# Arm-end propulsion unit for crop-spraying drones

**Who and why**
- For a brand that sells spraying drones and spares online to farms and contractors.
- Units travel by parcel. Customers swap damaged parts with hand tools instead of returning the unit.

**Product**
- A matched electric motor, folding propeller and speed controller for one arm of a multirotor.
- 20,000 units a year.

**Performance**
- Carries 27 kg per rotor in hover; greatest thrust 560 N.
- Motor: 17 N m continuous, 36.2 N m peak, up to 2,433 rpm.
- Draws up to 3,400 W in hover and 11,200 W for 3 s.
- Propeller: 56 × 20 inch, the size for which the airframe is laid out.

**Size and mass**
- Up to 4.8 kg with cables and arm section.
- Folded, with cables coiled separately: within 850 × 220 × 200 mm.
- Folded blades stay where they are put, in any attitude.

**Must fit**
- Carbon arm tube, 50 mm outside and 46 mm inside, supplied in a length of about 440 mm.
- 18-cell battery, 70 V nominal, giving 80 A continuously and 200 A for 3 s.
- Cables run inside the arm: 1,440 mm of power lead, 1,640 mm of signal cable.
- Throttle by CAN and PWM.

**Environment**
- Spray chemicals, dust and daily hosing; IPX6 to IEC 60529.
- −20 to 50 °C.

**Service**
- Propeller and controller can each be exchanged without soldering or opening the motor.

**Cost**
- Retail price about €450; factory cost up to €220.

**Maker**
- A general manufacturer with sheet-metal, welding, machining, gear-cutting, casting, forging, plastics, rubber, finishing and electronics shops. The usual trade suppliers provide bearings, magnets, wire, composites, connectors and fasteners.

---

## What 27 kg and 560 N ask of the shaft

The 1,422 mm disc covers 1.59 m². Hover needs 27 × 9.81 = 265 N. Ideal power is 265 × √(265 / (2 × 1.225 × 1.59)) = 2.2 kW, or 2.7 kW at a figure of merit of 0.8. At 560 N the same sum gives 8.4 kW. At 2,433 rpm (255 rad/s) that is 33 N m against the 36.2 N m peak. The 9% left rests on an assumed figure of merit, so the torque has to be measured with the propeller on.

I estimate each blade at 304 g, with its centre of mass 289 mm from the rotor axis. It pulls 0.304 × 0.289 × 255² = 5.7 kN. This load sizes the hinge.

## Choosing the layout

| Question | Options | What settles it |
|---|---|---|
| Drive | Geared fast motor; **direct outrunner** | A 4:1 gear needs a 9,700 rpm motor, plus oil and seals in a hosed machine |
| Stator diameter, 25 mm long | 100 mm; **138 mm** | 17 N m needs 43 kPa of air-gap shear at 100 mm, 23 kPa at 138 mm |
| Controller | In the fuselage; **on the arm** | The fuselage needs a third 1.44 m heavy lead, about 110 g of copper, and lacks the propeller's wash |
| Blades | Laid-up carbon; **moulded nylon** | 40,000 blades a year at this cost rule out hand lay-up |
| Hinge pin | M6 screw; **12 mm sleeve** | The screw would see over 1,100 MPa in bending |

The controller lies across the arm, inboard of the motor. Its fins stay 27 mm below the lowest unloaded blade edge.

## Motor and bearings

The stator has 36 slots and the rotor 42 magnets, with a 0.5 mm air gap. Seventeen turns a coil give 44 rpm/V, so 70 V allows 3,080 rpm unloaded. At 2,433 rpm the motor's own voltage takes 55 V; what the winding's resistance and inductance and the battery's sag take at peak torque has still to be worked out. If too little is left, the coils need fewer turns. Vanes inside the rotor cap draw air past the winding and throw it out through sixteen vents.

Torque passes from ring to cap to hub, so the shaft needn't carry it. Lift bears on the shaft's flange, then passes through the circlip and shim to the lower 6003 bearing and the carrier's step. The bearings stand 35 mm apart between centres. Forward flight adds an estimated 15 N m of alternating moment, or 15 / 0.035 = 430 N at each bearing; their static rating is about 3.2 kN. The upper bearing floats on a 90 N wave spring, which takes up play and heat growth.

## A hinge for 5.7 kN that also holds still

Hub and upper bar carry each blade between them, about 2.85 kN each. The sleeve's bending moment is 2.85 kN × (11.75 − 3.25) mm = 24 N m, which makes about 155 MPa at its threaded section. The M6 screw only clamps the bar to the sleeve's end.

A disc spring presses acetal washers on the blade root with 400 N. At a friction coefficient of 0.2 they hold about 1.8 N m; a blade's weight makes 0.304 × 9.81 × 0.244 = 0.73 N m. By this estimate the blades don't swing under their own weight, whichever way up the carton stands; worn and wet washers have to be tried too.

The blades are solid and 13 mm thick at the root. One shot that thick would leave voids, so a core of about 6 mm is moulded first and a skin of about 3.5 mm follows while it is hot. The blade is moulded with 5° of extra twist at the tip, which the air load should take out at top speed.

## Holding the arm

Two clamps, 40 mm apart, grip the tube. Full thrust loads the front cap with 560 × 115 / 40 = 1.6 kN, and the 15 N m of forward flight adds 15 / 0.04 = 375 N. Together they make 2.0 kN, below the 4 kN preload of its two screws. A 10 mm peg keys the tube against turning and sliding.

The mount's two rails leave the motor drum along its tangents. At the front saddle, thrust bends them with 560 N × 64 mm = 36 N m, about 32 MPa. With the alternating load I estimate 120 MPa at most, so their corners are blended.

## Heat, water and cables

Each bridge switch is four transistors, cooled through their backs. At peak each loses about 7 W; across 0.8 mm of 6 W/m K pad that is 7 × 0.0008 / (6 × 30×10⁻⁶) = 31 K. The lid's 2 mm gasket is squeezed to 1.6 mm against stops.

At 80 A, 2.88 m of 12 AWG lead would lose 96 W. I use 8 AWG, which loses 38 W. The supply leads pass over the front saddle, drop 36 mm in a half turn and enter the tube through a rubber grommet. The signal cable has its own M8 plug and joins them there.

## Pieces and processes at 20,000 a year

| Pieces | Material | Process and its demand on the shape |
|---|---|---|
| Blade, core | PA6-GF30 | Two-shot moulding; moderate thickness in each shot |
| Root bush | Phosphor bronze | Turned; knurled to hold in nylon |
| Hub, upper bar, rotor cap | 6061-T6 | Forged with 3° draft, then machined |
| Shaft, pivot sleeves | 420 stainless | Turned, hardened, ground |
| Rotor ring | S235 steel | Turned from tube; carries magnetic flux |
| Bearing cover, spacer | 6061-T6 | Turned |
| Laminations | M270-35A | Stamped, 71 sheets of 0.35 mm |
| Mount, clamp caps, stator carrier, controller case | A380 | Die-cast with draft; most working faces machined, but the tube's seats stay as cast |
| End insulators, controller lid | PBT-GF30 V0 | Moulded |
| Guard halves | PA6 | Moulded; the openings' straight edges lean at least 3° |
| Lower screen, lead cover | PA6-GF30 | Moulded |
| Wear washers; lens | Acetal; PC | Moulded |
| Plugs, gasket, pads; grommet | Silicone; EPDM | Rubber moulded; pads die-cut |
| Boards; terminals | FR4; brass C360 | Assembled; turned |

Bearings, magnets, wire, springs, screws, contacts, M8 connector and arm tube are bought.

## Building and repairing it

The wound stack goes on its carrier with the bearings. The balanced bell is lowered over it, and shim, circlip and cover follow from below. The motor is screwed to the mount, both power plugs are laid in their seat, and the closed controller is pushed down on them. Arm, clamps, lead cover and guard follow. The propeller goes on last.

To exchange the controller, the customer takes off the guard, the signal plug and four screws, then lifts it from its power plugs. Two pivot screws free the blades, which are sold as weight-matched pairs.

## Check against the brief

- **27 kg hover:** to be tested; estimated 16.5 N m at 1,570 rpm.
- **560 N:** to be tested; the estimate of 563 N leaves almost no margin. If thrust falls short, the blade needs more camber or chord.
- **Motor torque and speed:** to be tested for heating and under load.
- **3,400 W and 11,200 W:** to be tested; hover needs 80% efficiency from battery to shaft.
- **56 × 20 inch:** diameter met at 1,422 mm; working pitch to be tested, since it depends on blade twist.
- **Mass:** to be tested by weighing; the budget is 4,087 g plus 205 g of tube = 4.29 kg.
- **Folded size:** met, 754 × 187 × 167 mm with the blades along the arm, within 850 × 220 × 200 mm.
- **Blades stay put:** to be tested; about 1.8 N m holds against 0.73 N m.
- **Arm tube and cable lengths:** met; the tube is 50 × 46 mm and 438 mm long, the power leads are specified at 1,440 mm and the signal cable at 1,640 mm.
- **18-cell battery, CAN and PWM:** missed so far; the boards' circuits are described but not yet designed. Gate drive, low-voltage supplies, surge protection, current sensing, processor and throttle inputs have to be worked out and laid out; the model has only the boards' power parts and connectors.
- **80 A and 200 A supply:** to be tested for lead and contact heating.
- **IPX6, chemicals, −20 to 50 °C:** to be tested. The controller is sealed; the open motor relies on varnish, plating and paint.
- **Exchange without soldering or opening the motor:** met; screws and plugs free the controller, and two pivot screws the blades.
- **Cost:** not costed; pieces and assembly have to be priced against €220 before release. Moulded blades, die-castings and near-shape forgings serve it.

The main trade-off is the nylon blade. It is heavy, and its stiffness changes with moisture. Dry blades may ask for 37 N m at top speed, so the controller must then hold the speed down. The eye carries an estimated 60 MPa at its bore and needs hot, wet endurance tests. At twice the blade's pull, 11.4 kN, the bore would see 2 × 60 = 120 MPa, against roughly 70 MPa that moist PA6-GF30 bears at 50 °C. The eye's (38 − 15) × 13 = 299 mm² average only 38 MPa, but that helps only if the nylon at the bore gives before it cracks. The eye therefore misses this twofold margin. A steel loop round the bush, held in the nylon farther out, could carry the pull past the bore. Its section, its hold in the nylon and the way both shots fill round it have to be worked out; the model doesn't have it. A blade that tore off could strike someone, so the eye must be shown to hold that load, moist and at 50 °C, before release. The mount's rails need a fatigue test.

design.py (build123d, millimetres) builds the pieces and their assembly, and ends with product, the parts list, where each made piece names the folder of its shop programs. Part 1 of 3:

FILE: design.py
"""Propulsion unit of a spraying multirotor: 138 x 25 outrunner, 56 x 20 folding propeller, controller, mount and guard."""

import math
from functools import cache

from build123d import *


HUB_ANGLE = -25
FOLD_A, FOLD_B, FOLD_STOP = 90, 91.7, 92  # degrees from open

# Arm tube; the saddles and clamp caps take a 50 mm tube
TUBE_D, TUBE_WALL, TUBE_X, TUBE_L, TUBE_Z = 50, 2, 64, 440, 29
GROMMET_LIP, GROMMET_T, GROMMET_GRIP = 2, 6, 0.4
LEAD_D, SIGNAL_D, SIGNAL_LANE, LOOP_R = 5, 4, (-14.5, -3), 18  # the cables, and their way into the tube
PEG_D, PEG_L, PEG_PLAY = 10, 2.5, 0.2  # a peg in the rear saddle keys the tube against turning and sliding

# Mount, from its parting at deck height
DECK_Z, DECK_T, CAST_DRAFT, CAST_STOCK = 57, 3, 1.5, 0.5
DRUM_R, DRUM_H, PAD_H, PAD_D = 41, 18, 4.5, 11
RAIL_T, RAIL_RAMP, SADDLE_H = 5.5, (16, 50), 27  # the ramp's ends, between which a rail grows from the drum's depth to the saddles'
RAIL_BLEND, BOSS_BLEND = 2.5, 1  # where the rails meet the drum and the saddles, and the lead cover's bosses
SADDLE_XS, SADDLE_L, SADDLE_W, SADDLE_WALL, SADDLE_FLOOR = (75, 115), 22, 81, 3.5, 18.5
RAIL_Y = (SADDLE_W - RAIL_T) / 2  # the rails leave the drum along its tangents and run on as the saddles' outer walls
WELL_Y, DRAIN_D, DRAIN_AT = 36, 3.2, (5.3, 33.8)  # the saddles' wells reach out to WELL_Y; a drain in each floor, along the arm from its screw and across it
CLAMP_Y, CLAMP_W, CLAMP_WALL, CLAMP_CRESCENT, CLAMP_EAR, CLAMP_RELIEF = 30.5, 73, 4, 3, 12, 0.5
SHELF_T, FENCE_T, FENCE_H, FENCE_PLAY = 2.5, 2, 2.5, 0.3  # the plugs' seat between the saddles
SIDE_SCREW, SIDE_SEAT = (25, 55), 62  # x and z of the guard's side screws; y of their seat
CHIN_SCREW, CHIN_SEAT, NOSE_RIB_T = (-60, 20), 12, 6
LEAD_COVER_SCREW, SCOOP, SCOOP_WALL = (55, 33), (37, 27, 17), 2  # the scoop's front x, half width and depth

# Motor, heights from its foot
MOTOR_Z, MOTOR_D, MOTOR_H = DECK_Z + PAD_H, 147.9, 63.5
SLOTS, POLES = 36, 42
STATOR_D, STATOR_BORE, STACK_Z, SHEET_T, SHEETS = 138, 98, 16, 0.35, 71
STACK_H = SHEETS * SHEET_T
YOKE_R, TOOTH_W, SHOE_R, SHOE_T, SLOT_MOUTH, KEY_W, KEY_H = 53.5, 4.6, 66.8, 1.3, 2.6, 4, 1.2
LINER, INSULATOR_T, COIL_R0, COIL_R1, END_TURN = 0.2, 1.2, 54.2, 66, 3.5
AIR_GAP, MAGNET_T, MAGNET_W, MAGNET_H, GLUE = 0.5, 2.2, 8.6, 25, 0.03
RING_BORE = STATOR_D + 2 * (AIR_GAP + MAGNET_T)
RING_Z, RING_H, RING_SCREWS, RING_SCREW_DROP = 12.5, 38.5, 8, 4.5
SEAM_Z = RING_Z + RING_H
CAP_H, CAP_EDGE_R, CAP_CROWN, CAP_SEAT_R = MOTOR_H - SEAM_Z, 72, 1, 26
VENTS, VENT_L, VENT_H, VENT_Z = 16, 20.5, 8, 5.2
CAP_ROOM_R, CAP_WEB, CAP_SPIGOT, CAP_SKIRT, CAP_SKIRT_R, CAP_LIP = 68, (8.5, 9.4), 8, 11.5, 69.7, 1.5
CAP_BOSS_R, CAP_NOSE_R, CAP_NOSE, VANE_T, VANE_H = 25, 11.3, 4, 3, 7
PUTTY_T, PUTTY_H, PUTTY_ARC = 1.6, 3.2, 20
FORGE_DRAFT, FORGE_STOCK = 3, 1  # cap, hub and bar are solution treated, quenched and aged to T6 between forging and machining
BEARING_BORE, BEARING_D, BEARING_W, BEARING_ZS, STEP_D = 17, 35, 10, (1.5, 36.5), 31  # 6003
BOSS_D, BOSS_H = 43, BEARING_ZS[1] + BEARING_W
SPOKES, SPOKE_T, SPOKE_TOP, FOOT_R, FOOT_D = 6, 3.6, 34, 32, 10.5
RIM_WALL, SHOULDER_D, SHOULDER_Z, SCREEN_SCREW_R = 3.8, 103, 8, 46.5
COVER_D, COVER_T, COVER_SCREW_R = 54, 4, 22.5
SHAFT_Z, SHAFT_SEAT_D, FLANGE_D, FLANGE_T, PILOT_D, PILOT_H, SHAFT_BORE, SHAFT_BORE_L = -2, 18, 22, 3, 15, 10, 9.5, 55
SPACER_D, SPACER_BORE, SPACER_L = 22, 17.2, BEARING_ZS[1] - BEARING_ZS[0] - BEARING_W
WAVE_SPRING, WAVE_H, WAVE_T, WAVES = (34.5, 28), 2, 0.41, 3  # its diameters and fitted height
SHIM_T, CLIP_T, CLIP_GROOVE_D, CLIP_GROOVE_W = 0.5, 1, 16.2, 1.1  # DIN 471 circlip for a 17 mm shaft
SCREEN_T, SCREEN_R0, SCREEN_R1, SCREEN_RIM, SCREEN_TAIL_W = 2, 40.5, 74.5, 3.5, 88

# Fits, and blind threads: depth of the thread and of the drilling
SHAFT_PRESS, SLEEVE_PRESS, SPIGOT_PLAY, PILOT_PLAY, LEAD_IN = 0.04, 0.03, 0.08, 0.03, 0.4
BEARING_SEAT, FLOATING_SEAT, JOURNAL_D = BEARING_D - 0.01, BEARING_D + 0.015, BEARING_BORE + 0.005  # M7, G6 and k5
FOOT_THREAD, M3_THREAD, M4_THREAD, SCREEN_THREAD = (13.8, 15.5), (7.5, 9), (9, 10.5), (5, 6.2)
BOARD_THREAD, LID_THREAD, CASE_THREAD, SLEEVE_THREAD = (5.2, 6), (7, 8), (8.5, 9.8), 13

# Propeller hub, heights from the top of the rotor cap
PIVOT_X, ROOT_R, HUB_T = 45, 19, 11
HUB_TAB, HUB_BOSS, HUB_BOSS_H, HUB_LOBE_R, HUB_SCREW_PITCH, HUB_SCREW_SEAT = (32, 45), (54, 36), 4.5, 6.5, 27, 9.5
HUB_WELL_D, HUB_WELL_Z, HUB_CHANNEL = 27, 8, 16
WASHER_D, WASHER_T, ROOT_T, ROOT_L = 36, 1, 13, 24
ROOT_RAMP, GATE_FLAT = 12, 0.5  # the slope at which the root's faces run into the blade; the flat where the gate is trimmed
SLEEVE_D, SLEEVE_HEAD_D, SLEEVE_HEAD_T, BUSH_D, RUNNING = 12, 16, 2.5, 15, 0.05
DISC_SPRING, DISC_T, DISC_H, DISC_SQUEEZE = (25, 12.2), 0.7, 1.6, 0.3
THRUST_WASHER, ROOT_PLAY = (26, 12.1, 1), 0.3  # AS 1226, under the spring
SLEEVE_SEAT, SPRING_SEAT_D, SPRING_SEAT = SLEEVE_HEAD_T + 0.2, THRUST_WASHER[0] + 0.5, THRUST_WASHER[2] + DISC_H - DISC_SQUEEZE - ROOT_PLAY
HUB_SCREWS = [(x * HUB_SCREW_PITCH / 2, y * HUB_SCREW_PITCH / 2) for x, y in ((1, 1), (-1, 1), (-1, -1), (1, -1))]
ROOT_Z = HUB_T + WASHER_T + ROOT_T / 2
BAR_Z, BAR_W, BAR_T, RIDGE_W, RIDGE_H, BAR_SOCKET = HUB_T + ROOT_T + 2 * WASHER_T + ROOT_PLAY, 34, 5, 19, 10, 5.4
SLEEVE_L = BAR_Z + BAR_SOCKET - SLEEVE_SEAT + SLEEVE_HEAD_T
SCALLOP_R, SCALLOP_Y, TROUGH, TROUGH_DEPTH, LOCK_WASHER_T = 33.5, 38, (119, 12.7), 2, 1.8

# Blade sections: distance from the pivot, leading and trailing edge across, height, greatest thickness, thickness of the trailing edge
BLADE_ROWS = [
    (10, -15, 15, 0, 10, 9.5), (21, -20.5, 19.8, 0.8, 13.6, 13.4), (34, -24.5, 26, 1, 14.2, 12.8), (52, -27, 35, 0.9, 13.8, 8.2),
    (70, -28.8, 45, 0.6, 13, 3.8), (84, -30, 51.3, 0.3, 12.5, 1.4), (98, -30.9, 53.7, 0.1, 12, 0.8), (120, -32, 54.5, 0.1, 11.4, 0.8), (165, -33, 53.5, 0.5, 10.2, 0.8),
    (225, -34, 48.5, 1, 9.2, 0.8), (295, -34.5, 42.5, 1.5, 8.4, 0.8), (370, -34.5, 36, 1.9, 7.9, 0.8), (445, -34.5, 29.5, 2.2, 7.4, 0.8),
    (510, -33.5, 24.5, 2.4, 6.9, 0.8), (560, -32, 21.5, 2.6, 6.3, 0.8), (598, -29, 19.5, 2.7, 5.6, 0.8), (626, -24.3, 19, 2.8, 4.7, 0.8),
    (646, -18.5, 19.7, 2.9, 3.8, 0.8), (658, -11.5, 21, 3, 3, 0.8), (666, -2, 22.5, 3, 2.2, 0.8),
]
PITCH, STEEPEST, TWIST_FROM, TWIST_AXIS = 508, 20, (25, 100), 0.4  # 20 inches a turn, at no more than 20 degrees
PRETWIST = 5  # degrees more at the tip as moulded, which the air load unwinds to that pitch at top speed
CAMBER, MOULD_DRAFT = 0.063, 1  # pitch and camber lift 560 N at 2433 rpm and 33 N m
# The solid blade is moulded in two shots of the same nylon, core and skin, so that neither is thick enough to leave voids
CORE_END, CORE_MARGIN, CORE_EDGE, SKIN_SHARE, LEAST_SKIN, ROOT_SKIN, ONE_SHOT = 560, 4, 1.2, 0.29, 2.4, 3.5, 5
CORE_R = 1.5  # on the edges of the core's eye, so that the skin has no notch there
CORE_FOOT, CORE_FOOT_XS = (9, 2), (120, 225, 295, 370, 445, 510)  # pairs of narrow feet stand the core on the second mould's floor

# Guard outlines: height, nose x, half the nose, x of the front corner, half width, x of the rear corner, half the tail, corner radius
GUARD_ROWS = [(25, -83, 17, -42, 86, 30, 61, 16), (57.5, -87.5, 18, -44, 87.5, 28, 59.5, 18), (75.5, -76.3, 23, -41, 76.3, 12, 56, 70)]
GUARD_WALL, GUARD_TAIL_X, GUARD_FLOOR, GUARD_TOP, GUARD_EYE_R, GUARD_SEAM = 2.5, 77.5, 26, 74.8, 75, 0.05
# Its skirt under the controller: y, then x and z of the tail's top and foot, the step, the keel and the front
SKIRT_ROWS = [(0, 136.5, 135.5, 36, 116, 96, 14, 59), (-53, 135.5, 134.5, 37, 115.5, 95.5, 15, 60), (-58.5, 134, 132.5, 38.5, 114.5, 96.5, 24, 61)]
# Its chin: height, front x, half the front, x and y of the corner, rear x
CHIN_ROWS = [(9, -76.5, 15, -73, 26.5, -53), (31, -83.2, 16, -73.5, 30.5, -41)]
CHIN_FLOOR, CHIN_R, GUARD_RIDGE_R, GUARD_EDGE_R = 10, 4, 7, 2
FLOOR_WINDOW = ((-39, -62), (131.6, -50.5))  # x at the seam, and y of the corner, of its front and rear edge
SHUT_OFF = 3  # the least lean of the openings' edges, along which the mould's halves shut on each other

# Controller, heights from the rim of its case
ESC_X, ESC_W, ESC_L, ESC_CORNER, LID_Z, LID_T, LID_FLOOR, GASKET_T, GASKET_GAP = 107, 56, 114, 2.5, 65, 2.4, 2, 2, 1.6
CASE_Z = LID_Z + LID_T + GASKET_GAP
CASE_WALL, CASE_H, ROOF_Z = 3, 13.5, 11
FIN_PITCH, FIN_T, FIN_H, FIN_MID_H, FIN_SHOULDER, FINS_A_SIDE, BAY_FIN, THICK_FIN = 8.6, 1.4, 28, 25, 20.5, 6, 2, -2
FIN_XS = (9.5, 12, 21.5)  # where the low middle ends, and the high rows begin and end
FIN_ROOT_R, BAY_SCALLOP_R, END_PANEL = 1, 3.2, (14, 25.5, 4)  # the end panel's half width at its back and its mouth, and its blend
ESC_SCREW, LID_SCREW, CORNER_BOSS_R, LID_BOSS_R = (21, 50.5), (23.5, 13), 4.5, 3.5
LIMITER_D, LID_STOP_D = 6, 4.4  # these keep the gasket's gap under the screws
POWER_Z, POWER_T, CONTROL_T, SPACER_H = 6, 1.6, 1.2, 5
POWER_TOP, CONTROL_Z = POWER_Z + POWER_T, POWER_Z - SPACER_H - CONTROL_T
STACK_SCREWS, SIDE_BOARD_SCREWS, BAY_SCREW, BOARD_GAP = [(11.5, -49.4), (-1, 11.5), (12, 11.5)], [(-20.3, -31.75), (-20.3, -6.75)], (0, 49.4), 0.8
CONTROL_X, CONTROL_Y = -5.8, 15.5  # the control board's inner edges
SUMP_DEPTH, SUMP_WALL, SUMP_X, SUMP_Y = 5, 1.6, -6.3, 18.4  # the lid's well for the parts under the boards, and its edges beside the plugs
POST_X, POST_Y, POST_PITCH = -13, -38, 12.5  # the row of terminals: three phases, minus and plus
PHASE_YS, SUPPLY_YS = (tuple(POST_Y + k * POST_PITCH for k in row) for row in ((0, 1, 2), (3, 4)))
POST_D, POST_L, POST_BODY_D, POST_BODY_L, POST_PIN_D, POST_GROOVE = 6, 15.2, 8.8, 5.5, 4.5, (6.7, 2.2, 2)  # the groove's diameter, start and width
TOWER_D, TOWER_H, TOWER_BORE, NOSE_BORE, NOSE_H = 13.4, 9.4, 9.1, 11, 4.5  # round each terminal on the lid
CONTACT_D, CONTACT_BARREL, PLUG_BODY_D, PLUG_TAIL_D, PLUG_REACH, PLUG_RIB = 8.4, (5.6, 11), 12, 8, 15, 0.25
LEAD_Z = DECK_Z + PLUG_TAIL_D / 2
BRIDGE_YS, FET_XS, FET_ROW, FET_SIZE = (-37.5, -20.5, -3.5), (-5.8, -0.2, 5.4, 11), 3.6, (5, 6, 0.9)
PAD_T, PAD_R, PAD_GAP, THERMAL_PAD = 1, 3, 0.8, (2.6, -20.5, 23, 48.5)
CAN_Y, CAN_PITCH, CAN_D, CAN_H, CAN_PAD = 32.3, (11.1, 13.4), 10, 12.5, (42, 22, 3)
HEADERS = [*((18.8, y - 3.7) for y in BRIDGE_YS), (5.5, 11.5)]  # between the boards, one for each bridge and one for the supply
HEADER_PINS, HEADER_PITCH, HEADER_BASE = (2, 3), 2, 1.5
SOCKET_AT, SOCKET_D, SOCKET_L, SOCKET_FLANGE, SOCKET_NUT, INSERT_D = (1.5, -45.8), 8, 11, (11, 1.5), (11, 2.5), 5.5
POST_RING, SOCKET_RING, INSERT_RING, INSERT_RING_DROP = (6.5, 1.5), (8, 1), (4, 1), 8  # O-rings
LENS_SCREW, LENS_STEM, LENS_STEM_D, LENS_FLANGE, LENS_T = (13.8, 15.5), (6, 3.5), 4, (38, 1, 18.5), 2.5
LENS_HOOD, LENS_DEPTH, LENS_WALL = ((8, 7), (13.5, 25.5)), 9, 2

LOW = (Align.CENTER, Align.CENTER, Align.MIN)
HIGH = (Align.CENTER, Align.CENTER, Align.MAX)
BOTH = (1, -1)


def tan(degrees):
    return math.tan(math.radians(degrees))


def polar(radius, degrees):
    return radius * math.cos(math.radians(degrees)), radius * math.sin(math.radians(degrees))


def outline(points, plane=Plane.XY, radius=0):
    """A closed sketch through points; a third number, or radius, rounds a corner."""
    if sum(a[0] * b[1] - a[1] * b[0] for a, b in zip(points, points[1:] + points[:1])) < 0:
        points = points[::-1]
    corners, ends, edges = [Vector(*p[:2]) for p in points], [], []
    for k, (p, corner) in enumerate(zip(points, corners)):
        r = p[2] if len(p) > 2 else radius
        back, on = (corners[k - 1] - corner).normalized(), (corners[(k + 1) % len(points)] - corner).normalized()
        half = math.radians(back.get_angle(on)) / 2
        ends.append((corner + back * (r / math.tan(half)), corner + (back + on).normalized() * (r / math.sin(half) - r) if r else None, corner + on * (r / math.tan(half))))
    for (start, middle, end), following in zip(ends, ends[1:] + ends[:1]):
        if middle is not None:
            edges.append(Edge.make_three_point_arc(start, middle, end))
        edges.append(Edge.make_line(end, following[0]))
    return plane * Face(Wire(edges))


def mirrored(points):
    """Half an outline and its mirror image about the second axis."""
    return [*points, *((-p[0], *p[1:]) for p in reversed(points))]


def turned(points):
    """A solid of revolution about Z from radius and height."""
    with BuildPart() as part:
        revolve(outline(points, Plane.XZ), Axis.Z)
    return part.part


def tube(outer, bore, length):
    return turned([(bore / 2, 0), (outer / 2, 0), (outer / 2, length), (bore / 2, length)])


def pin(d, length, draft):
    """A drafted cylinder from z = 0, up or down, that narrows away from its root."""
    return turned([(0, 0), (d / 2, 0), (d / 2 - abs(length) * tan(draft), length), (0, length)])


def blind(d, depth, drill, angle=140):
    """A hole down from z = 0, to the drill's point; threads stand at their major diameter for depth[0] of depth[1]."""
    thread, full = depth
    step = [(d / 2, -thread), (drill / 2, -thread)] if d > drill else []
    return turned([(0, 0), (d / 2, 0), *step, (drill / 2, -full), (0, -full - drill / 2 / tan(angle / 2))])


def countersink(head, hole, depth):
    return turned([(0, 0.5), (head / 2 + 0.5, 0.5), (hole / 2, (hole - head) / 2), (hole / 2, -depth), (0, -depth)])


def facing(at, way):
    """The place at a point whose z axis points that way."""
    return Location(Plane(at, z_dir=way))


# ---------------------------------------------------------------- propeller


def blade_section(row, f):
    """Place across, height of the camber line and thickness, at the share f of the chord.

    A thick nose and a thin tail keep the weight at a third of the chord, so that the blade doesn't flutter.
    """
    x, lead, trail, height, thick, edge = row
    chord = trail - lead - edge * tan(MOULD_DRAFT)
    run = min(max((x - TWIST_FROM[0]) / (TWIST_FROM[1] - TWIST_FROM[0]), 0), 1)
    grown = run * run * (3 - 2 * run)
    angle = math.degrees(math.atan(PITCH / (2 * math.pi * (x + PIVOT_X)))) + PRETWIST * x / BLADE_ROWS[-1][0]
    drop = grown * chord * tan(min(angle, STEEPEST))
    middle = height + drop * (TWIST_AXIS - f) + 4 * grown * CAMBER * chord * f * (1 - f)
    return lead + f * chord, middle, 3.86 * (thick - edge) * math.sqrt(f) * (1 - f) ** 2.5 + edge * math.sqrt(1 - (1 - f) ** 8)


def blade_faces(row):
    """The upper and lower face of one section, each from the leading edge to the middle of the trailing edge."""
    x, trail, stations = row[0], row[2], [blade_section(row, (k / 12) ** 2) for k in range(13)]
    backs = [Edge.make_spline([(x, y, middle + side * depth / 2) for y, middle, depth in stations], parameters=list(range(13))) for side in BOTH]
    return [[back, Edge.make_line(back @ 1, (x, trail, stations[-1][1]))] for back in backs]


def core_span(row):
    """The shares of the chord between which the blade is too thick for one shot."""
    margin = CORE_MARGIN / (row[2] - row[1])
    return margin, min(1 - margin, max(k / 100 for k in range(100) if blade_section(row, k / 100)[2] > ONE_SHOT))


def core_faces(row):
    """The core's upper and lower face, each from the middle of one blunt edge to the middle of the other."""
    x, (start, end), skin = row[0], core_span(row), max(LEAST_SKIN, SKIN_SHARE * row[4])
    stations = [blade_section(row, start + (end - start) * k / 8) for k in range(9)]
    backs = [Edge.make_spline([(x, y, middle + side * max(depth - 2 * skin, CORE_EDGE) / 2) for y, middle, depth in stations], parameters=list(range(9))) for side in BOTH]
    nose, tail = ((x, y + way * CORE_EDGE / 3, middle) for (y, middle, depth), way in ((stations[0], -1), (stations[-1], 1)))
    return [[Edge.make_line(nose, back @ 0), back, Edge.make_line(back @ 1, tail)] for back in backs]


CORE_ROWS = [row for row in BLADE_ROWS if row[0] <= CORE_END]


def lofted(faces, rows):
    return Solid.make_loft([Wire([*upper, *lower]) for upper, lower in map(faces, rows)])


def root_plan(skin=0):
    with BuildSketch() as plan:
        with Locations((ROOT_L / 2, 0)):
            SlotCenterToCenter(ROOT_L, 2 * (ROOT_R - skin))
    return plan.sketch


@cache
def blade_root(skin=0):
    """The solid eye, or with skin its rounded core; past the wear washer its underside slopes up into the blade."""
    half = ROOT_T / 2 - skin
    with BuildPart() as root:
        with BuildSketch() as plan:
            add(root_plan(skin))
            split(bisect_by=Plane.YZ.offset(GATE_FLAT + skin - ROOT_R))
            if skin:
                fillet(plan.vertices().group_by(Axis.X)[0], ROOT_R / 2)
        extrude(plan.sketch, half, both=True, taper=MOULD_DRAFT)
        if skin:
            fillet(root.faces().filter_by(Plane.XY).edges(), CORE_R)
        split(bisect_by=Plane((ROOT_R, 0, -half), z_dir=(-tan(ROOT_RAMP), 0, 1)))
    return root.part


@cache
def root_pad():
    """The room over the root's flat top, from which the blade's back rises without a step."""
    with BuildPart() as pad:
        extrude(Pos(0, 0, ROOT_T / 2) * root_plan(), ROOT_T / 4, taper=ROOT_RAMP - 90)
    return pad.part


@cache
def core_feet():
    """They lie along the pull, and run out past the blade's underside."""
    with BuildPart() as feet:
        for row in (row for row in CORE_ROWS if row[0] in CORE_FOOT_XS):
            start, end = core_span(row)
            for y, middle, depth in (blade_section(row, start + share * (end - start)) for share in (0.2, 0.75)):
                with BuildSketch(Plane.XY.offset(middle)):
                    with Locations((row[0], y)):
                        SlotOverall(*CORE_FOOT)
                extrude(amount=-depth / 2 - 1, taper=3 * MOULD_DRAFT)
    return feet.part


def make_blade_core():
    """The first shot, round the bush."""
    with BuildPart() as core:
        add(core_feet() & lofted(blade_faces, BLADE_ROWS))
        add(lofted(core_faces, CORE_ROWS))
        add(blade_root(ROOT_SKIN))
        Hole(BUSH_D / 2)
    return core.part


def make_blade():
    """The second shot, which fuses with the hot core. Blades are weighed on their pivots and paired within 30 g mm."""
    with BuildPart() as blade:
        add(lofted(blade_faces, BLADE_ROWS))
        add(root_pad(), mode=Mode.SUBTRACT)
        add(blade_root())
        Hole(BUSH_D / 2)
        add(core_feet(), mode=Mode.SUBTRACT)
        add(blade_root(ROOT_SKIN), mode=Mode.SUBTRACT)
        add(lofted(core_faces, CORE_ROWS), mode=Mode.SUBTRACT)
    return blade.part


def bush_chamfer():
    """At one end of the bore."""
    return [(SLEEVE_D / 2 + 0.3, ROOT_T / 2), (SLEEVE_D / 2, ROOT_T / 2 - 0.3)]


def make_root_bush():
    """Knurled outside, where the nylon is moulded round it; the mould shuts on its ends."""
    half = [*bush_chamfer()[::-1], (BUSH_D / 2, ROOT_T / 2)]
    return turned([*half, *((r, -z) for r, z in reversed(half))])


def make_wear_washer():
    return tube(WASHER_D, SLEEVE_D + 0.2, WASHER_T)


def sleeve_profile():
    head, seat, journal = SLEEVE_HEAD_D / 2, (SLEEVE_D + SLEEVE_PRESS) / 2, (SLEEVE_D - RUNNING) / 2
    top, neck = SLEEVE_L - SLEEVE_HEAD_T, HUB_T - SLEEVE_HEAD_T - 1
    return [(journal - 0.5, top), (journal, top - 0.5), (journal, neck + 0.5), (seat, neck), (seat, 0), (head, 0), (head, -SLEEVE_HEAD_T)]


def make_pivot_sleeve():
    """Carries the blade's pull in double shear; the pivot screw clamps the upper bar on its end. The origin is under the head."""
    top = SLEEVE_L - SLEEVE_HEAD_T
    return turned([*sleeve_profile(), (2.5, -SLEEVE_HEAD_T), (2.5, top - SLEEVE_THREAD), (3, top - SLEEVE_THREAD), (3, top)])


@cache
def hub_forging():
    with BuildPart() as hub:
        with BuildSketch(Plane.XY.offset(-FORGE_STOCK)) as plan:
            SlotCenterToCenter(2 * PIVOT_X, 2 * ROOT_R + 1)
            tab = [(HUB_TAB[0] / 2 + 4.5, ROOT_R), (HUB_TAB[0] / 2 + 0.5, HUB_TAB[1] / 2 + 0.5, 3)]
            add(outline(mirrored([*((x, -y, *r) for x, y, *r in reversed(tab)), *tab])))
        extrude(amount=HUB_T + FORGE_STOCK, taper=FORGE_DRAFT)
        with BuildSketch(Plane.XY.offset(HUB_T)):
            RectangleRounded(*HUB_BOSS, 1.5)
        extrude(amount=HUB_BOSS_H, taper=FORGE_DRAFT)
        with Locations((0, 0, HUB_T)), Locations(*HUB_SCREWS):
            add(pin(2 * HUB_LOBE_R - 1.4, HUB_BOSS_H, FORGE_DRAFT))
    return hub.part


def fold_stop():
    """The face at one end of the hub's boss: clear of the root as it swings, and flat against its flank at each end of the fold."""
    slope, clear, y = tan(FOLD_STOP - 90), 0.3, HUB_BOSS[1] / 2 + 1
    half = [(PIVOT_X - ROOT_R - clear, clear / slope), (PIVOT_X - ROOT_R - y * slope, y)]
    return [*((x, -y) for x, y in reversed(half)), *half]


def make_hub():
    with BuildPart() as hub:
        add(hub_forging())
        split(bisect_by=Plane.XY)
        with Locations((0, 0, HUB_T)):
            Box(HUB_CHANNEL, 60, 10, align=LOW, mode=Mode.SUBTRACT)
        face = fold_stop()
        for side in BOTH:
            extrude(outline([(side * x, y) for x, y in [*face, (PIVOT_X, face[-1][1]), (PIVOT_X, face[0][1])]], Plane.XY.offset(HUB_T)), 10, mode=Mode.SUBTRACT)
        with Locations((0, 0, HUB_WELL_Z)):
            Cylinder(HUB_WELL_D / 2, 10, align=LOW, mode=Mode.SUBTRACT)
        add(Rot(180, 0, 0) * countersink(PILOT_D + PILOT_PLAY + 2 * LEAD_IN, PILOT_D + PILOT_PLAY, HUB_T), mode=Mode.SUBTRACT)
        with Locations((0, 0, HUB_T + HUB_BOSS_H)), Locations(*HUB_SCREWS):
            CounterBoreHole(2.75, 4.5, HUB_T + HUB_BOSS_H - HUB_SCREW_SEAT)
        with Locations(*(facing((side * PIVOT_X, 0, 0), (0, 0, -1)) for side in BOTH)):
            CounterBoreHole(SLEEVE_D / 2, SLEEVE_HEAD_D / 2 + 0.25, SLEEVE_SEAT)
    return hub.part


@cache
def bar_forging():
    with BuildPart() as bar:
        with BuildSketch(Plane.XY.offset(-FORGE_STOCK)) as plan:
            SlotCenterToCenter(2 * PIVOT_X, 2 * ROOT_R + 0.6)
            Rectangle(200, BAR_W + 0.6, mode=Mode.INTERSECT)
            with Locations(*((0, side * SCALLOP_Y) for side in BOTH)):
                Circle(SCALLOP_R, mode=Mode.SUBTRACT)
            Rectangle(2 * SCALLOP_R, RIDGE_W + 1.2)
            fillet(plan.vertices().filter_by(lambda v: abs(v.X) < SCALLOP_R), 3)
        extrude(amount=BAR_T + FORGE_STOCK, taper=FORGE_DRAFT)
        with BuildSketch(Plane.XY.offset(BAR_T)):
            SlotOverall(2 * (PIVOT_X + ROOT_R) - 1.5, RIDGE_W)
        extrude(amount=RIDGE_H - BAR_T, taper=FORGE_DRAFT)
        chamfer(bar.faces().sort_by(Axis.Z)[-1].edges(), 1.5)
    return bar.part


def make_upper_bar():
    with BuildPart() as bar:
        add(bar_forging())
        split(bisect_by=Plane.XY)
        with BuildSketch(Plane.XY.offset(RIDGE_H)):
            SlotOverall(*TROUGH)
        extrude(amount=-TROUGH_DEPTH, mode=Mode.SUBTRACT)
        with Locations(*(facing((side * PIVOT_X, 0, 0), (0, 0, -1)) for side in BOTH)):
            Hole(3.2)
            Hole(SPRING_SEAT_D / 2, SPRING_SEAT)
            add(Pos(0, 0, -SPRING_SEAT) * countersink(SLEEVE_D + 2 * LEAD_IN, SLEEVE_D, BAR_SOCKET - SPRING_SEAT), mode=Mode.SUBTRACT)
    return bar.part


# ---------------------------------------------------------------- rotor


def cap_outside():
    """Radius and height from the seam with the ring, from the hub's seat to the end of the skirt."""
    spigot = (RING_BORE - SPIGOT_PLAY) / 2
    return [(CAP_SEAT_R, CAP_H), (CAP_EDGE_R, CAP_H - CAP_CROWN), (MOTOR_D / 2, 0), (spigot, 0), (spigot, 0.4 - CAP_SKIRT), (spigot - 0.4, -CAP_SKIRT)]


def cap_bore():
    """The shaft's seat, from the nose up to the recess for its flange."""
    seat, recess, floor = SHAFT_SEAT_D / 2, FLANGE_D / 2 + 0.25, CAP_H - FLANGE_T
    return [(seat, -CAP_NOSE), (seat, floor - 0.5), (seat + 0.5, floor), (recess, floor), (recess, CAP_H)]


@cache
def cap_hollow():
    """The forged inside of the cap, round its boss and its fan vanes."""
    low, nose, wall = -CAP_SKIRT - FORGE_STOCK, -CAP_NOSE - FORGE_STOCK, tan(FORGE_DRAFT)
    with BuildPart() as hollow:
        add(turned([(0, nose), (CAP_NOSE_R + FORGE_STOCK / 2, nose, 1.5), (CAP_NOSE_R + FORGE_STOCK, 0, 2), (CAP_BOSS_R, 0, 2), (CAP_BOSS_R + 0.8, CAP_WEB[0], 3),
                    (CAP_ROOM_R, CAP_WEB[1], 2), (CAP_ROOM_R + (CAP_WEB[1] - low) * wall, low), (0, low)]))
        foot, root = CAP_WEB[1] - VANE_H, VANE_T / 2 + (VANE_H + 1) * tan(5)
        vane = outline([(-VANE_T / 2, foot, 1), (VANE_T / 2, foot, 1), (root, CAP_WEB[1] + 1), (-root, CAP_WEB[1] + 1)], Plane.YZ.offset(CAP_BOSS_R - 1))
        with PolarLocations(0, VENTS):
            add(Solid.extrude(vane, (CAP_EDGE_R - CAP_BOSS_R, 0, 0)), mode=Mode.SUBTRACT)
    return hollow.part


RING_SCREW_PLACES = [Rot(0, 0, k * 360 / RING_SCREWS) * Pos(MOTOR_D / 2, 0, -RING_SCREW_DROP) * Rot(0, 90, 0) for k in range(RING_SCREWS)]


def make_rotor_cap():
    with BuildPart() as cap:
        add(turned([*cap_bore(), *cap_outside(), (CAP_SKIRT_R, -CAP_SKIRT), (CAP_SKIRT_R, -CAP_SPIGOT), (CAP_BOSS_R, -CAP_SPIGOT), (CAP_BOSS_R, -CAP_NOSE)]))
        add(cap_hollow(), mode=Mode.SUBTRACT)
        with BuildSketch(Plane.YZ.offset(CAP_ROOM_R - 3)) as vent:
            with Locations((0, VENT_Z)):
                SlotOverall(VENT_L, VENT_H)
        vent = extrude(vent.sketch, 12, mode=Mode.PRIVATE)
        with PolarLocations(0, VENTS, 180 / VENTS):
            add(vent, mode=Mode.SUBTRACT)
        with Locations((0, 0, -CAP_SKIRT)), PolarLocations(CAP_SKIRT_R, POLES):  # seats between the lips that space the magnets
            Box(8, MAGNET_W + 0.2, CAP_LIP, align=LOW, mode=Mode.SUBTRACT)
        with Locations(*RING_SCREW_PLACES):
            Cylinder(1, 6.5, align=HIGH, mode=Mode.SUBTRACT)
        with Locations(*HUB_SCREWS):
            Hole(2.5)
    return cap.part


def ring_profile():
    """The origin is the seam with the cap."""
    bore, outer = RING_BORE / 2, MOTOR_D / 2
    return [(bore + 0.3, 0), (outer, 0), (outer, 0.5 - RING_H), (outer - 0.5, -RING_H), (bore, -RING_H), (bore, -0.3)]


def make_rotor_ring():
    with BuildPart() as ring:
        add(turned(ring_profile()))
        with Locations(*RING_SCREW_PLACES):
            add(countersink(4.5, 2.2, 3), mode=Mode.SUBTRACT)
    return ring.part


def make_magnet():
    with BuildPart() as magnet:
        with BuildSketch():
            Circle(RING_BORE / 2 - GLUE)
            Circle(RING_BORE / 2 - MAGNET_T, mode=Mode.SUBTRACT)
            with Locations((RING_BORE / 2, 0)):
                Rectangle(10, MAGNET_W, mode=Mode.INTERSECT)
        extrude(amount=-MAGNET_H)
    return magnet.part


def putty(wall, low, high):
    """A dab of balancing putty inside the bell, thrown against its wall; wall gives the radius at a height."""
    with BuildPart() as dab:
        revolve(outline([(wall(low), low), (wall(high), high), (wall(high) - PUTTY_T, high, 1), (wall(low) - PUTTY_T, low, 1)], Plane.XZ), Axis.Z, PUTTY_ARC)
    return dab.part


def make_cap_putty():
    return putty(lambda z: CAP_ROOM_R + (CAP_WEB[1] - z) * tan(FORGE_DRAFT), -PUTTY_H, 0)


def make_ring_putty():
    return putty(lambda z: RING_BORE / 2, -RING_H, PUTTY_H - RING_H)


def shaft_profile():
    """Radius and height from the motor's foot, from the hub's pilot down to the lower end."""
    pilot, seat, journal, top = PILOT_D / 2, (SHAFT_SEAT_D + SHAFT_PRESS) / 2, JOURNAL_D / 2, MOTOR_H + PILOT_H
    under, step = MOTOR_H - FLANGE_T, SEAM_Z - CAP_NOSE + 0.5
    return [(pilot - 0.5, top), (pilot, top - 0.5), (pilot, MOTOR_H - 0.1), (FLANGE_D / 2, MOTOR_H - 0.1), (FLANGE_D / 2, under), (seat, under),
            (seat, step + 1), (journal, step), (journal, SHAFT_Z + 0.5), (journal - 0.5, SHAFT_Z)]


CLIP_Z = BEARING_ZS[0] - SHIM_T - CLIP_T


def make_shaft():
    with BuildPart() as shaft:
        add(turned([(0, MOTOR_H + PILOT_H), *shaft_profile(), (0, SHAFT_Z)]))
        with Locations((0, 0, CLIP_Z)):
            add(tube(FLANGE_D, CLIP_GROOVE_D, CLIP_GROOVE_W), mode=Mode.SUBTRACT)
        with Locations((0, 0, MOTOR_H + PILOT_H)):
            add(blind(SHAFT_BORE, (0, SHAFT_BORE_L), SHAFT_BORE), mode=Mode.SUBTRACT)
    return shaft.part


def make_bearing_spacer():
    """Stands between the inner rings, so that the shaft is pressed in past the balls."""
    return tube(SPACER_D, SPACER_BORE, SPACER_L)


def make_circlip():
    with BuildPart() as clip:
        with BuildSketch():
            with Locations((-0.5, 0)):
                Circle(CLIP_GROOVE_D / 2 + 1.8)
            with Locations((9.6, 2.6), (9.6, -2.6)):
                Circle(2)
                Circle(0.85, mode=Mode.SUBTRACT)
            Circle(CLIP_GROOVE_D / 2, mode=Mode.SUBTRACT)
            with Locations((10, 0)):
                Rectangle(8, 1.6, mode=Mode.SUBTRACT)
        extrude(amount=CLIP_T)
    return clip.part


# ---------------------------------------------------------------- stator


def slot_outline(tooth, out=STATOR_D / 2 + 1):
    """One slot on the x axis, between teeth of that width; it runs out through its mouth."""
    flank = lambda x: x * tan(180 / SLOTS) - tooth / 2 / math.cos(math.pi / SLOTS)
    neck = STATOR_D / 2 - SHOE_T
    half = [(YOKE_R, flank(YOKE_R), 0.6), (SHOE_R, flank(SHOE_R), 0.6), (neck, SLOT_MOUTH / 2, 0.3), (out, SLOT_MOUTH / 2, 0.3)]
    return [*((x, -y, r) for x, y, r in half), *reversed(half)]


def make_lamination():
    with BuildPart() as sheet:
        with BuildSketch():
            Circle(STATOR_D / 2)
            Circle(STATOR_BORE / 2, mode=Mode.SUBTRACT)
            with PolarLocations(0, SLOTS, 180 / SLOTS):
                add(outline(slot_outline(TOOTH_W)), mode=Mode.SUBTRACT)
            with Locations((0, STATOR_BORE / 2)):
                RectangleRounded(KEY_W, 2 * KEY_H, 0.4)
        extrude(amount=SHEET_T)
    return sheet.part


def make_insulator():
    with BuildPart() as plate:
        with BuildSketch():
            Circle(STATOR_D / 2 - 0.3)
            Circle(SHOULDER_D / 2 + 0.2, mode=Mode.SUBTRACT)
            with PolarLocations(0, SLOTS, 180 / SLOTS):
                add(outline([p[:2] for p in slot_outline(TOOTH_W + 2 * LINER)]), mode=Mode.SUBTRACT)
        extrude(amount=INSULATOR_T)
        inner, outer = SHOULDER_D / 2 + 0.2, YOKE_R - 0.1  # a collar keeps the end turns off the carrier
        add(turned([(inner, INSULATOR_T), (outer, INSULATOR_T), (outer - 0.1, INSULATOR_T + END_TURN), (inner + 0.1, INSULATOR_T + END_TURN)]))
    return plate.part


def make_coil():
    """Seventeen turns round a tooth that lies on the x axis; in star, six paths a phase, they give 44 rpm a volt."""
    window = STACK_H + 2 * INSULATOR_T
    with BuildPart() as coil:
        for x in (COIL_R0, COIL_R1):
            with BuildSketch(Plane.YZ.offset(x)):
                RectangleRounded(2 * (x * tan(180 / SLOTS) - LINER), window + 2 * END_TURN, END_TURN)
        loft()
        Box(STATOR_D, TOOTH_W + 2 * LINER, window, mode=Mode.SUBTRACT)
    return coil.part


FEET = [polar(FOOT_R, 30 + k * 360 / SPOKES) for k in range(SPOKES)]
COVER_SCREWS = [polar(COVER_SCREW_R, a) for a in (0, 120, 240)]
SCREEN_SCREWS = [polar(SCREEN_SCREW_R, a) for a in (30, 150, 270)]
RIM_TOP, SPRING_FLOOR = STACK_Z + 25, BEARING_ZS[1] - WAVE_H


@cache
def carrier_casting():
    """Parted just above the stator's shoulder."""
    lean, part, low = tan(CAST_DRAFT), STACK_Z + CAST_STOCK, -CAST_STOCK
    seat, rim, boss, top = STATOR_BORE / 2 + CAST_STOCK, STATOR_BORE / 2 - RIM_WALL, BOSS_D / 2, BOSS_H + CAST_STOCK
    bearing, step, shoulder = BEARING_D / 2 - CAST_STOCK, STEP_D / 2 - CAST_STOCK, SHOULDER_D / 2 + CAST_STOCK
    with BuildPart() as carrier:
        under, over = BEARING_ZS[0] + BEARING_W - CAST_STOCK, SPRING_FLOOR + CAST_STOCK
        add(turned([(bearing, low), (boss, low), (boss + 0.5, part), (boss - 0.3, top), (bearing, top), (bearing - 0.3, over), (step, over), (step - 0.6, part), (step - 0.4, under), (bearing - 0.3, under)]))
        add(turned([(rim + 0.3, SHOULDER_Z), (shoulder, SHOULDER_Z), (shoulder + 0.3, part), (seat + 0.5, part), (seat, RIM_TOP), (rim + 0.8, RIM_TOP), (rim, part)]))
        half = lambda z: SPOKE_T / 2 - abs(z - part) * lean
        spoke = Solid.extrude(outline(mirrored([(half(low), low), (half(part), part), (half(SPOKE_TOP), SPOKE_TOP)]), Plane.YZ.offset(boss - 1)), (rim - boss + 2.5, 0, 0))
        heel = outline([(SCREEN_R0 - 4, low), (SCREEN_R0 - 2, SHOULDER_Z), (seat, SHOULDER_Z), (seat, low)], Plane.XZ.offset(-5))
        with PolarLocations(0, SPOKES, 30):
            add(spoke - Solid.extrude(heel, (0, -10, 0)))
        for places, d, foot in ((FEET, FOOT_D, low), (COVER_SCREWS, 8, low), (SCREEN_SCREWS, 8, SHOULDER_Z)):
            with Locations(*((x, y, part) for x, y in places)):
                add(pin(d + 0.5, foot - part, CAST_DRAFT))
        with Locations(*FEET):
            add(Pos(0, 0, part) * pin(FOOT_D + 0.5, 2, 10))
            add(Pos(0, 0, low) * pin(3.6, 11, 2), mode=Mode.SUBTRACT)
        with BuildSketch(Plane.XY.offset(STACK_Z - CAST_STOCK)):  # the groove for the laminations' key
            with Locations((0, STATOR_BORE / 2 + 0.15)):
                RectangleRounded(KEY_W + 0.3, 2 * KEY_H + 0.6, 0.4)
        extrude(amount=RIM_TOP, taper=-1, mode=Mode.SUBTRACT)
    return carrier.part


def make_stator_carrier():
    """The lower bearing is held both ways; the upper one slides in its seat, on a wave spring that presses the way of the lift."""
    seat, bearing, floating, step = STATOR_BORE / 2 - GLUE, BEARING_SEAT / 2, FLOATING_SEAT / 2, STEP_D / 2
    with BuildPart() as carrier:
        add(carrier_casting())
        lower = BEARING_ZS[0] + BEARING_W
        add(turned([(bearing + 0.5, 0), (SHOULDER_D / 2, 0), (SHOULDER_D / 2, STACK_Z), (seat, STACK_Z), (seat, RIM_TOP - 0.6), (seat - 0.6, RIM_TOP), (seat - 0.6, BOSS_H), (floating + 0.5, BOSS_H),
                    (floating, BOSS_H - 0.5), (floating, SPRING_FLOOR), (step, SPRING_FLOOR), (step, lower), (bearing, lower), (bearing, 0.5)]), mode=Mode.INTERSECT)
        with Locations(*(facing((x, y, 0), (0, 0, -1)) for x, y in FEET)):
            add(blind(5, FOOT_THREAD, 4.2, 118), mode=Mode.SUBTRACT)
        with Locations(*(facing((x, y, 0), (0, 0, -1)) for x, y in COVER_SCREWS)):
            add(blind(3, M3_THREAD, 2.5, 118), mode=Mode.SUBTRACT)
        with Locations(*((x, y, SHOULDER_Z) for x, y in SCREEN_SCREWS)):
            add(blind(3, SCREEN_THREAD, 2.5, 118).rotate(Axis.X, 180), mode=Mode.SUBTRACT)
    return carrier.part


def cover_profile():
    rim, spigot, well = COVER_D / 2 - 0.03, BEARING_SEAT / 2 - 0.03, STEP_D / 2
    return [(0, SHAFT_Z - 0.5), (well, SHAFT_Z - 0.5), (well, BEARING_ZS[0]), (spigot - 0.3, BEARING_ZS[0]), (spigot, BEARING_ZS[0] - 0.3), (spigot, 0), (rim, 0), (rim, 0.5 - COVER_T), (rim - 0.5, -COVER_T), (0, -COVER_T)]


def make_bearing_cover():
    """Holds the lower bearing in its seat, and centres the motor in the mount."""
    with BuildPart() as cover:
        add(turned(cover_profile()))
        with Locations(*(facing((x, y, -COVER_T), (0, 0, -1)) for x, y in COVER_SCREWS)):
            add(countersink(6.72, 3.4, COVER_T), mode=Mode.SUBTRACT)
    return cover.part


LEAD_ENDS = [(math.sqrt((COIL_R0 + 1) ** 2 - y * y), y) for y in PHASE_YS]  # where the phase leads leave the winding


def make_lower_screen():
    """Lets air in under the coils. Its rim keeps the guard off the rotor; its tail covers the leads between motor and controller.

    The leads' slots are open at the tail's edge, so that it goes on past the motor's plug.
    """
    with BuildPart() as screen:
        with BuildSketch():
            Circle(SCREEN_R1)
            add(outline([(x, side * SCREEN_TAIL_W / 2) for x, side in ((SCREEN_R0, -1), (ESC_X - ESC_W / 2 - 0.5, -1), (ESC_X - ESC_W / 2 - 0.5, 1), (SCREEN_R0, 1))], radius=2))
            Circle(SCREEN_R0, mode=Mode.SUBTRACT)
            with PolarLocations(61, 29, 10, 290):
                SlotOverall(15, 4, mode=Mode.SUBTRACT)
            with Locations(*SCREEN_SCREWS):
                Circle(1.7, mode=Mode.SUBTRACT)
        extrude(amount=-SCREEN_T)
        add(turned([(SCREEN_R1 - 1.6, 0), (SCREEN_R1, 0), (SCREEN_R1 - 0.1, SCREEN_RIM), (SCREEN_R1 - 1.5, SCREEN_RIM)]))
        with BuildSketch(Plane.XY.offset(-SCREEN_T)):
            with Locations(*((x - LEAD_D, y) for x, y in LEAD_ENDS)):
                SlotOverall(SCREEN_R1, LEAD_D + 1, align=(Align.MIN, Align.CENTER))
        extrude(amount=SCREEN_T + SCREEN_RIM, taper=-MOULD_DRAFT, mode=Mode.SUBTRACT)
    return screen.part


# ---------------------------------------------------------------- mount and guard

ESC_SCREWS = [(x * ESC_SCREW[0], y * ESC_SCREW[1]) for x in BOTH for y in BOTH]
CLAMP_SCREWS = [(x, side * CLAMP_Y) for x in SADDLE_XS for side in BOTH]
POST_H, ARM_T = LID_Z - DECK_Z, 6
# Studs between the plugs' tails; faced with the posts, they back the lid's long edge against its gasket
STUDS = [(ESC_X + POST_X - PLUG_BODY_D / 2 - FENCE_PLAY - FENCE_T, y + POST_PITCH / 2) for y in (*PHASE_YS[:-1], *SUPPLY_YS[:-1])]


def rib(x0, y0, x1, y1, depth, radius=1):
    """A drafted block that hangs from the mount's parting."""
    with BuildPart() as block:
        extrude(outline([(x0, y0), (x1, y0), (x1, y1), (x0, y1)], radius=radius), -depth, taper=CAST_DRAFT)
    return block.part


def along_y(points, width):
    return Solid.extrude(outline(points, Plane.XZ.offset(width / 2)), (0, width, 0))


def mount_frame():
    """Drum, rails and saddles, blended where they meet: in forward flight the propeller bends them twice a turn."""
    front, back, inner = SADDLE_XS[0] - SADDLE_L / 2, SADDLE_XS[1] + SADDLE_L / 2, SADDLE_W / 2 - RAIL_T
    ramp = along_y([(-1, -DRUM_H), (RAIL_RAMP[0], -DRUM_H), (RAIL_RAMP[1], -SADDLE_H), (-1, -SADDLE_H)], 2 * SADDLE_W)
    corners = lambda x0, x1: frame.edges().filter_by(lambda e: x0 < e.center().X < x1 and abs(abs(e.center().Y) - inner) < 1 and abs((e % 0.5).Z) > 0.9)
    with BuildPart() as frame:
        add(rib(0, -SADDLE_W / 2, back, SADDLE_W / 2, SADDLE_H, 5) - ramp)
        for x0, x1 in ((-SADDLE_L, front), (front + SADDLE_L, back - SADDLE_L)):
            extrude(outline([(x0, -inner), (x1, -inner), (x1, inner), (x0, inner)], radius=RAIL_BLEND), -SADDLE_H, taper=-CAST_DRAFT, mode=Mode.SUBTRACT)
        add(pin(2 * DRUM_R, -DRUM_H, CAST_DRAFT))
        fillet(corners(0, DRUM_R), RAIL_BLEND)
        with Locations(*((LEAD_COVER_SCREW[0], side * LEAD_COVER_SCREW[1]) for side in BOTH)):
            add(pin(9, -SADDLE_H, CAST_DRAFT))
        fillet(corners(DRUM_R, front - RAIL_BLEND - 1), BOSS_BLEND)
    return frame.part


def mount_drains():
    """They let rain and spray out of the saddles' wells, where the clamp screws end."""
    return [Pos(x + way * DRAIN_AT[0], side * DRAIN_AT[1], -SADDLE_H) * pin(DRAIN_D, SADDLE_H - SADDLE_FLOOR, 2) for x, way in zip(SADDLE_XS, BOTH) for side in BOTH]

@cache
def mount_casting():
    axis_z, chin_x, chin_z = TUBE_Z - DECK_Z, CHIN_SCREW[0], CHIN_SCREW[1] - DECK_Z
    with BuildPart() as mount:
        add(mount_frame())
        for side in BOTH:
            nose = rib(chin_x - 6, side * CHIN_SEAT, -DRUM_R + 4, side * (CHIN_SEAT - NOSE_RIB_T), 4.5 - chin_z)
            add(nose - along_y([(-DRUM_R + 6, -DRUM_H), (-DRUM_R - 1, -DRUM_H), (chin_x + 6, chin_z + 11), (chin_x + 5, chin_z - 6), (-DRUM_R + 6, chin_z - 6)], 80))
            add(rib(SIDE_SCREW[0] - 2.2, side * RAIL_Y, SIDE_SCREW[0] + 2.2, side * (SIDE_SEAT - 5), 12))
            add(rib(SIDE_SCREW[0] - 4.5, side * (SIDE_SEAT - 14), SIDE_SCREW[0] + 4.5, side * SIDE_SEAT, 7))
            extrude(outline([(SIDE_SCREW[0] + x * 4.5, side * (SIDE_SEAT - y)) for x, y in ((-1, 0), (1, 0), (1, 14), (-1, 14))], radius=1), 2.5, taper=CAST_DRAFT)
        with Locations((0, 0, -DRUM_H)):
            add(pin(2 * (DRUM_R - DECK_T) - 0.2, DRUM_H - DECK_T, 2.5), mode=Mode.SUBTRACT)
        add(rib(chin_x - 6, 3 - CHIN_SEAT, -DRUM_R + 2, CHIN_SEAT - 3, DECK_T))
        for x, y in ESC_SCREWS:
            root = ESC_X + x - 7
            extrude(outline([(root - 4, math.copysign(CLAMP_Y + 5, y)), (root + 4, math.copysign(CLAMP_Y + 5, y)), (ESC_X + x + 3, y - math.copysign(1, y)), (ESC_X + x - 3, y + math.copysign(2, y))]), -ARM_T, taper=CAST_DRAFT)
            with Locations((ESC_X + x, y)):
                add(pin(9, -ARM_T, CAST_DRAFT))
                add(pin(9, POST_H + CAST_STOCK, CAST_DRAFT))
        plug_x, plug_r = ESC_X + POST_X, PLUG_BODY_D / 2 + FENCE_PLAY
        add(rib(SADDLE_XS[0] + SADDLE_L / 2 - 2, -RAIL_Y, SADDLE_XS[1] - SADDLE_L / 2 + 2, RAIL_Y, SHELF_T))
        extrude(outline([(plug_x + plug_r + x, y) for x, y in ((0, PHASE_YS[0]), (FENCE_T, PHASE_YS[0]), (FENCE_T, SUPPLY_YS[1]), (0, SUPPLY_YS[1]))], radius=0.8), FENCE_H, taper=CAST_DRAFT)
        with Locations(*STUDS):
            add(pin(2 * FENCE_T, POST_H + CAST_STOCK, CAST_DRAFT))
        on_axis = facing((TUBE_X - 1, 0, axis_z), (1, 0, 0))
        add(on_axis * pin(TUBE_D, 80, 0), mode=Mode.SUBTRACT)
        root, tip = axis_z + TUBE_D / 2 + 1, axis_z + TUBE_D / 2 - PEG_L
        add(Pos(SADDLE_XS[1], 0) * turned([(0, root), (PEG_D / 2, root), (PEG_D / 2 - 0.08, tip + LEAD_IN), (PEG_D / 2 - 0.5, tip), (0, tip)]))
        add(rib(TUBE_X - 3, -12, TUBE_X + 0.1, 12, 7))  # the tube's stop
        crown = on_axis * pin(TUBE_D + 2 * SADDLE_WALL, 80, 0)
        for x in SADDLE_XS:
            for side in BOTH:
                well = outline([(x + a * (SADDLE_L / 2 - SADDLE_WALL), side * y) for a, y in ((-1, 11), (1, 11), (1, WELL_Y), (-1, WELL_Y))], radius=2.5)
                add(extrude(well, -SADDLE_FLOOR, taper=2, mode=Mode.PRIVATE) - crown, mode=Mode.SUBTRACT)
        with Locations(*((x, y, -SADDLE_H) for x, y in CLAMP_SCREWS)):
            add(pin(3.7, SADDLE_H - SADDLE_FLOOR - 1, 2), mode=Mode.SUBTRACT)
        add(pin(COVER_D + 7, PAD_H + CAST_STOCK, CAST_DRAFT))
        with Locations(*FEET):
            add(pin(PAD_D, PAD_H + CAST_STOCK, CAST_DRAFT))
        bore = COVER_D / 2 - CAST_STOCK
        add(turned([(0, -DECK_T), (bore, -DECK_T), (bore - 0.3, 0), (bore, PAD_H + CAST_STOCK), (0, PAD_H + CAST_STOCK)]), mode=Mode.SUBTRACT)
    return mount.part


def make_mount():
    with BuildPart() as mount:
        add(mount_casting())
        add(mount_drains(), mode=Mode.SUBTRACT)
        with Locations((0, 0, PAD_H)):
            Cylinder(DRUM_R, 2, align=LOW, mode=Mode.SUBTRACT)
        split(bisect_by=Plane.XY.offset(POST_H), keep=Keep.BOTTOM)
        Cylinder(COVER_D / 2, 20, mode=Mode.SUBTRACT)
        with Locations(*FEET):
            Cylinder(2.75, 10, mode=Mode.SUBTRACT)
        with Locations(*((ESC_X + x, y) for x, y in ESC_SCREWS)):
            Hole(2.25)
        with Locations(*((x, y, -SADDLE_FLOOR) for x, y in CLAMP_SCREWS)):
            Cylinder(2.5, SADDLE_H, align=HIGH, mode=Mode.SUBTRACT)
        for side in BOTH:
            with Locations(facing((SIDE_SCREW[0], side * SIDE_SEAT, SIDE_SCREW[1] - DECK_Z), (0, side, 0))):
                add(blind(4, M4_THREAD, 3.3, 118), mode=Mode.SUBTRACT)
            with Locations(facing((LEAD_COVER_SCREW[0], side * LEAD_COVER_SCREW[1], -SADDLE_H), (0, 0, -1))):
                add(blind(3, M3_THREAD, 2.5, 118), mode=Mode.SUBTRACT)
        with Locations(facing((CHIN_SCREW[0], 0, CHIN_SCREW[1] - DECK_Z), (0, 1, 0))):
            Cylinder(1.5, 2 * CHIN_SEAT, mode=Mode.SUBTRACT)
    return mount.part


def clamp_cap_blank():
    """The origin lies on the tube's axis; the band thickens toward its ears."""
    with BuildPart() as blank:
        with BuildSketch(Plane.YZ):
            with Locations((0, CLAMP_CRESCENT)):
                Circle(TUBE_D / 2 + CLAMP_WALL + CLAMP_CRESCENT)
            Rectangle(SADDLE_W, 2 * CLAMP_EAR)
        extrude(amount=SADDLE_L / 2, both=True)
        with BuildSketch(Plane.XY.offset(-CLAMP_RELIEF)):
            RectangleRounded(SADDLE_L - 1, CLAMP_W, 6)
        extrude(amount=-TUBE_D, taper=CAST_DRAFT, mode=Mode.INTERSECT)
        with Locations(*((0, side * CLAMP_Y, -CLAMP_EAR) for side in BOTH)):
            add(pin(9.2, -TUBE_D / 2, -3), mode=Mode.SUBTRACT)
    return blank.part


def make_clamp_cap():
    with BuildPart() as cap:
        add(clamp_cap_blank())
        Cylinder(TUBE_D / 2, SADDLE_L, rotation=(0, 90, 0), mode=Mode.SUBTRACT)
        with Locations(*((0, side * CLAMP_Y, -CLAMP_RELIEF) for side in BOTH)):
            add(pin(6.7, CLAMP_RELIEF - CLAMP_EAR, 3), mode=Mode.SUBTRACT)
    return cap.part


CABLE_LANES = [*((y, LEAD_Z - 2 * LOOP_R - TUBE_Z, LEAD_D) for y in SUPPLY_YS), (*SIGNAL_LANE, SIGNAL_D)]


def make_tube_grommet():
    """Plugs the tube's mouth and grips the cables; its lip takes their pull. It lies on the z axis, with x across the arm and y up."""
    lip, plug = TUBE_D / 2 - 0.3, TUBE_D / 2 - TUBE_WALL + GROMMET_GRIP / 2
    with BuildPart() as grommet:
        add(turned([(0, 0), (lip, 0), (lip, GROMMET_LIP), (plug, GROMMET_LIP), (plug, GROMMET_T - 1), (plug - 0.8, GROMMET_T), (0, GROMMET_T)]))
        for x, y, d in CABLE_LANES:
            with Locations((x, y)):
                Hole((d - GROMMET_GRIP) / 2)
    return grommet.part


@cache
def lead_cover_scoop(wall=0):
    """The scoop, solid; with wall, the room inside it. The origin is on the motor's axis, at the foot of the saddles."""
    front, half, depth = SCOOP[0] + wall, SCOOP[1] - wall, SCOOP[2] - wall
    with BuildPart() as scoop:
        extrude(outline([(front, -half, 10 - wall), (TUBE_X + 5, -half), (TUBE_X + 5, half), (front, half, 10 - wall)]), -depth, taper=3)
        fillet(scoop.faces().sort_by(Axis.Z)[0].edges().filter_by(lambda e: e.center().X < TUBE_X), 5 - wall)
        split(bisect_by=Plane((TUBE_X - 0.5 + wall, 0, 0), z_dir=(1, 0, -tan(2))), keep=Keep.BOTTOM)
    return scoop.part


def make_lead_cover():
    """Shields the cables' bend into the tube."""
    with BuildPart() as cover:
        add(lead_cover_scoop())
        with BuildSketch():
            with Locations((LEAD_COVER_SCREW[0], 0)):
                RectangleRounded(9, 2 * LEAD_COVER_SCREW[1] + 9, 2)
            with Locations(*((LEAD_COVER_SCREW[0], side * LEAD_COVER_SCREW[1]) for side in BOTH)):
                Circle(1.7, mode=Mode.SUBTRACT)
        extrude(amount=-SCOOP_WALL)
        add(lead_cover_scoop(SCOOP_WALL), mode=Mode.SUBTRACT)
        with BuildSketch():  # the signal cable's way in
            with Locations((SCOOP[0] + 5, 3 - SCOOP[1])):
                Rectangle(14, 12)
        extrude(amount=-8, taper=5, mode=Mode.SUBTRACT)
    return cover.part


def inset(points, by):
    """A convex outline's corners, moved in by so much from each edge; the edge on y = 0 moves out instead."""
    lines = []
    for a, b in zip(points, points[1:] + points[:1]):
        way = Vector(b[0] - a[0], b[1] - a[1]).normalized()
        shift = -1 if by and a[1] == b[1] == 0 else by
        lines.append((Vector(*a[:2]) + Vector(-way.Y, way.X) * shift, way))
    moved = []
    for p, (a, u), (b, v) in zip(points, lines[-1:] + lines, lines):
        corner = a + u * ((b - a).cross(v).Z / u.cross(v).Z)
        moved.append((corner.X, corner.Y, *(r - by for r in p[2:])))
    return moved


def guard_level(z, way, wall):
    """The guard's floor, which leans toward the side for draft."""
    return Plane((0, 0, z + way * wall), z_dir=(0, way * tan(MOULD_DRAFT), way))
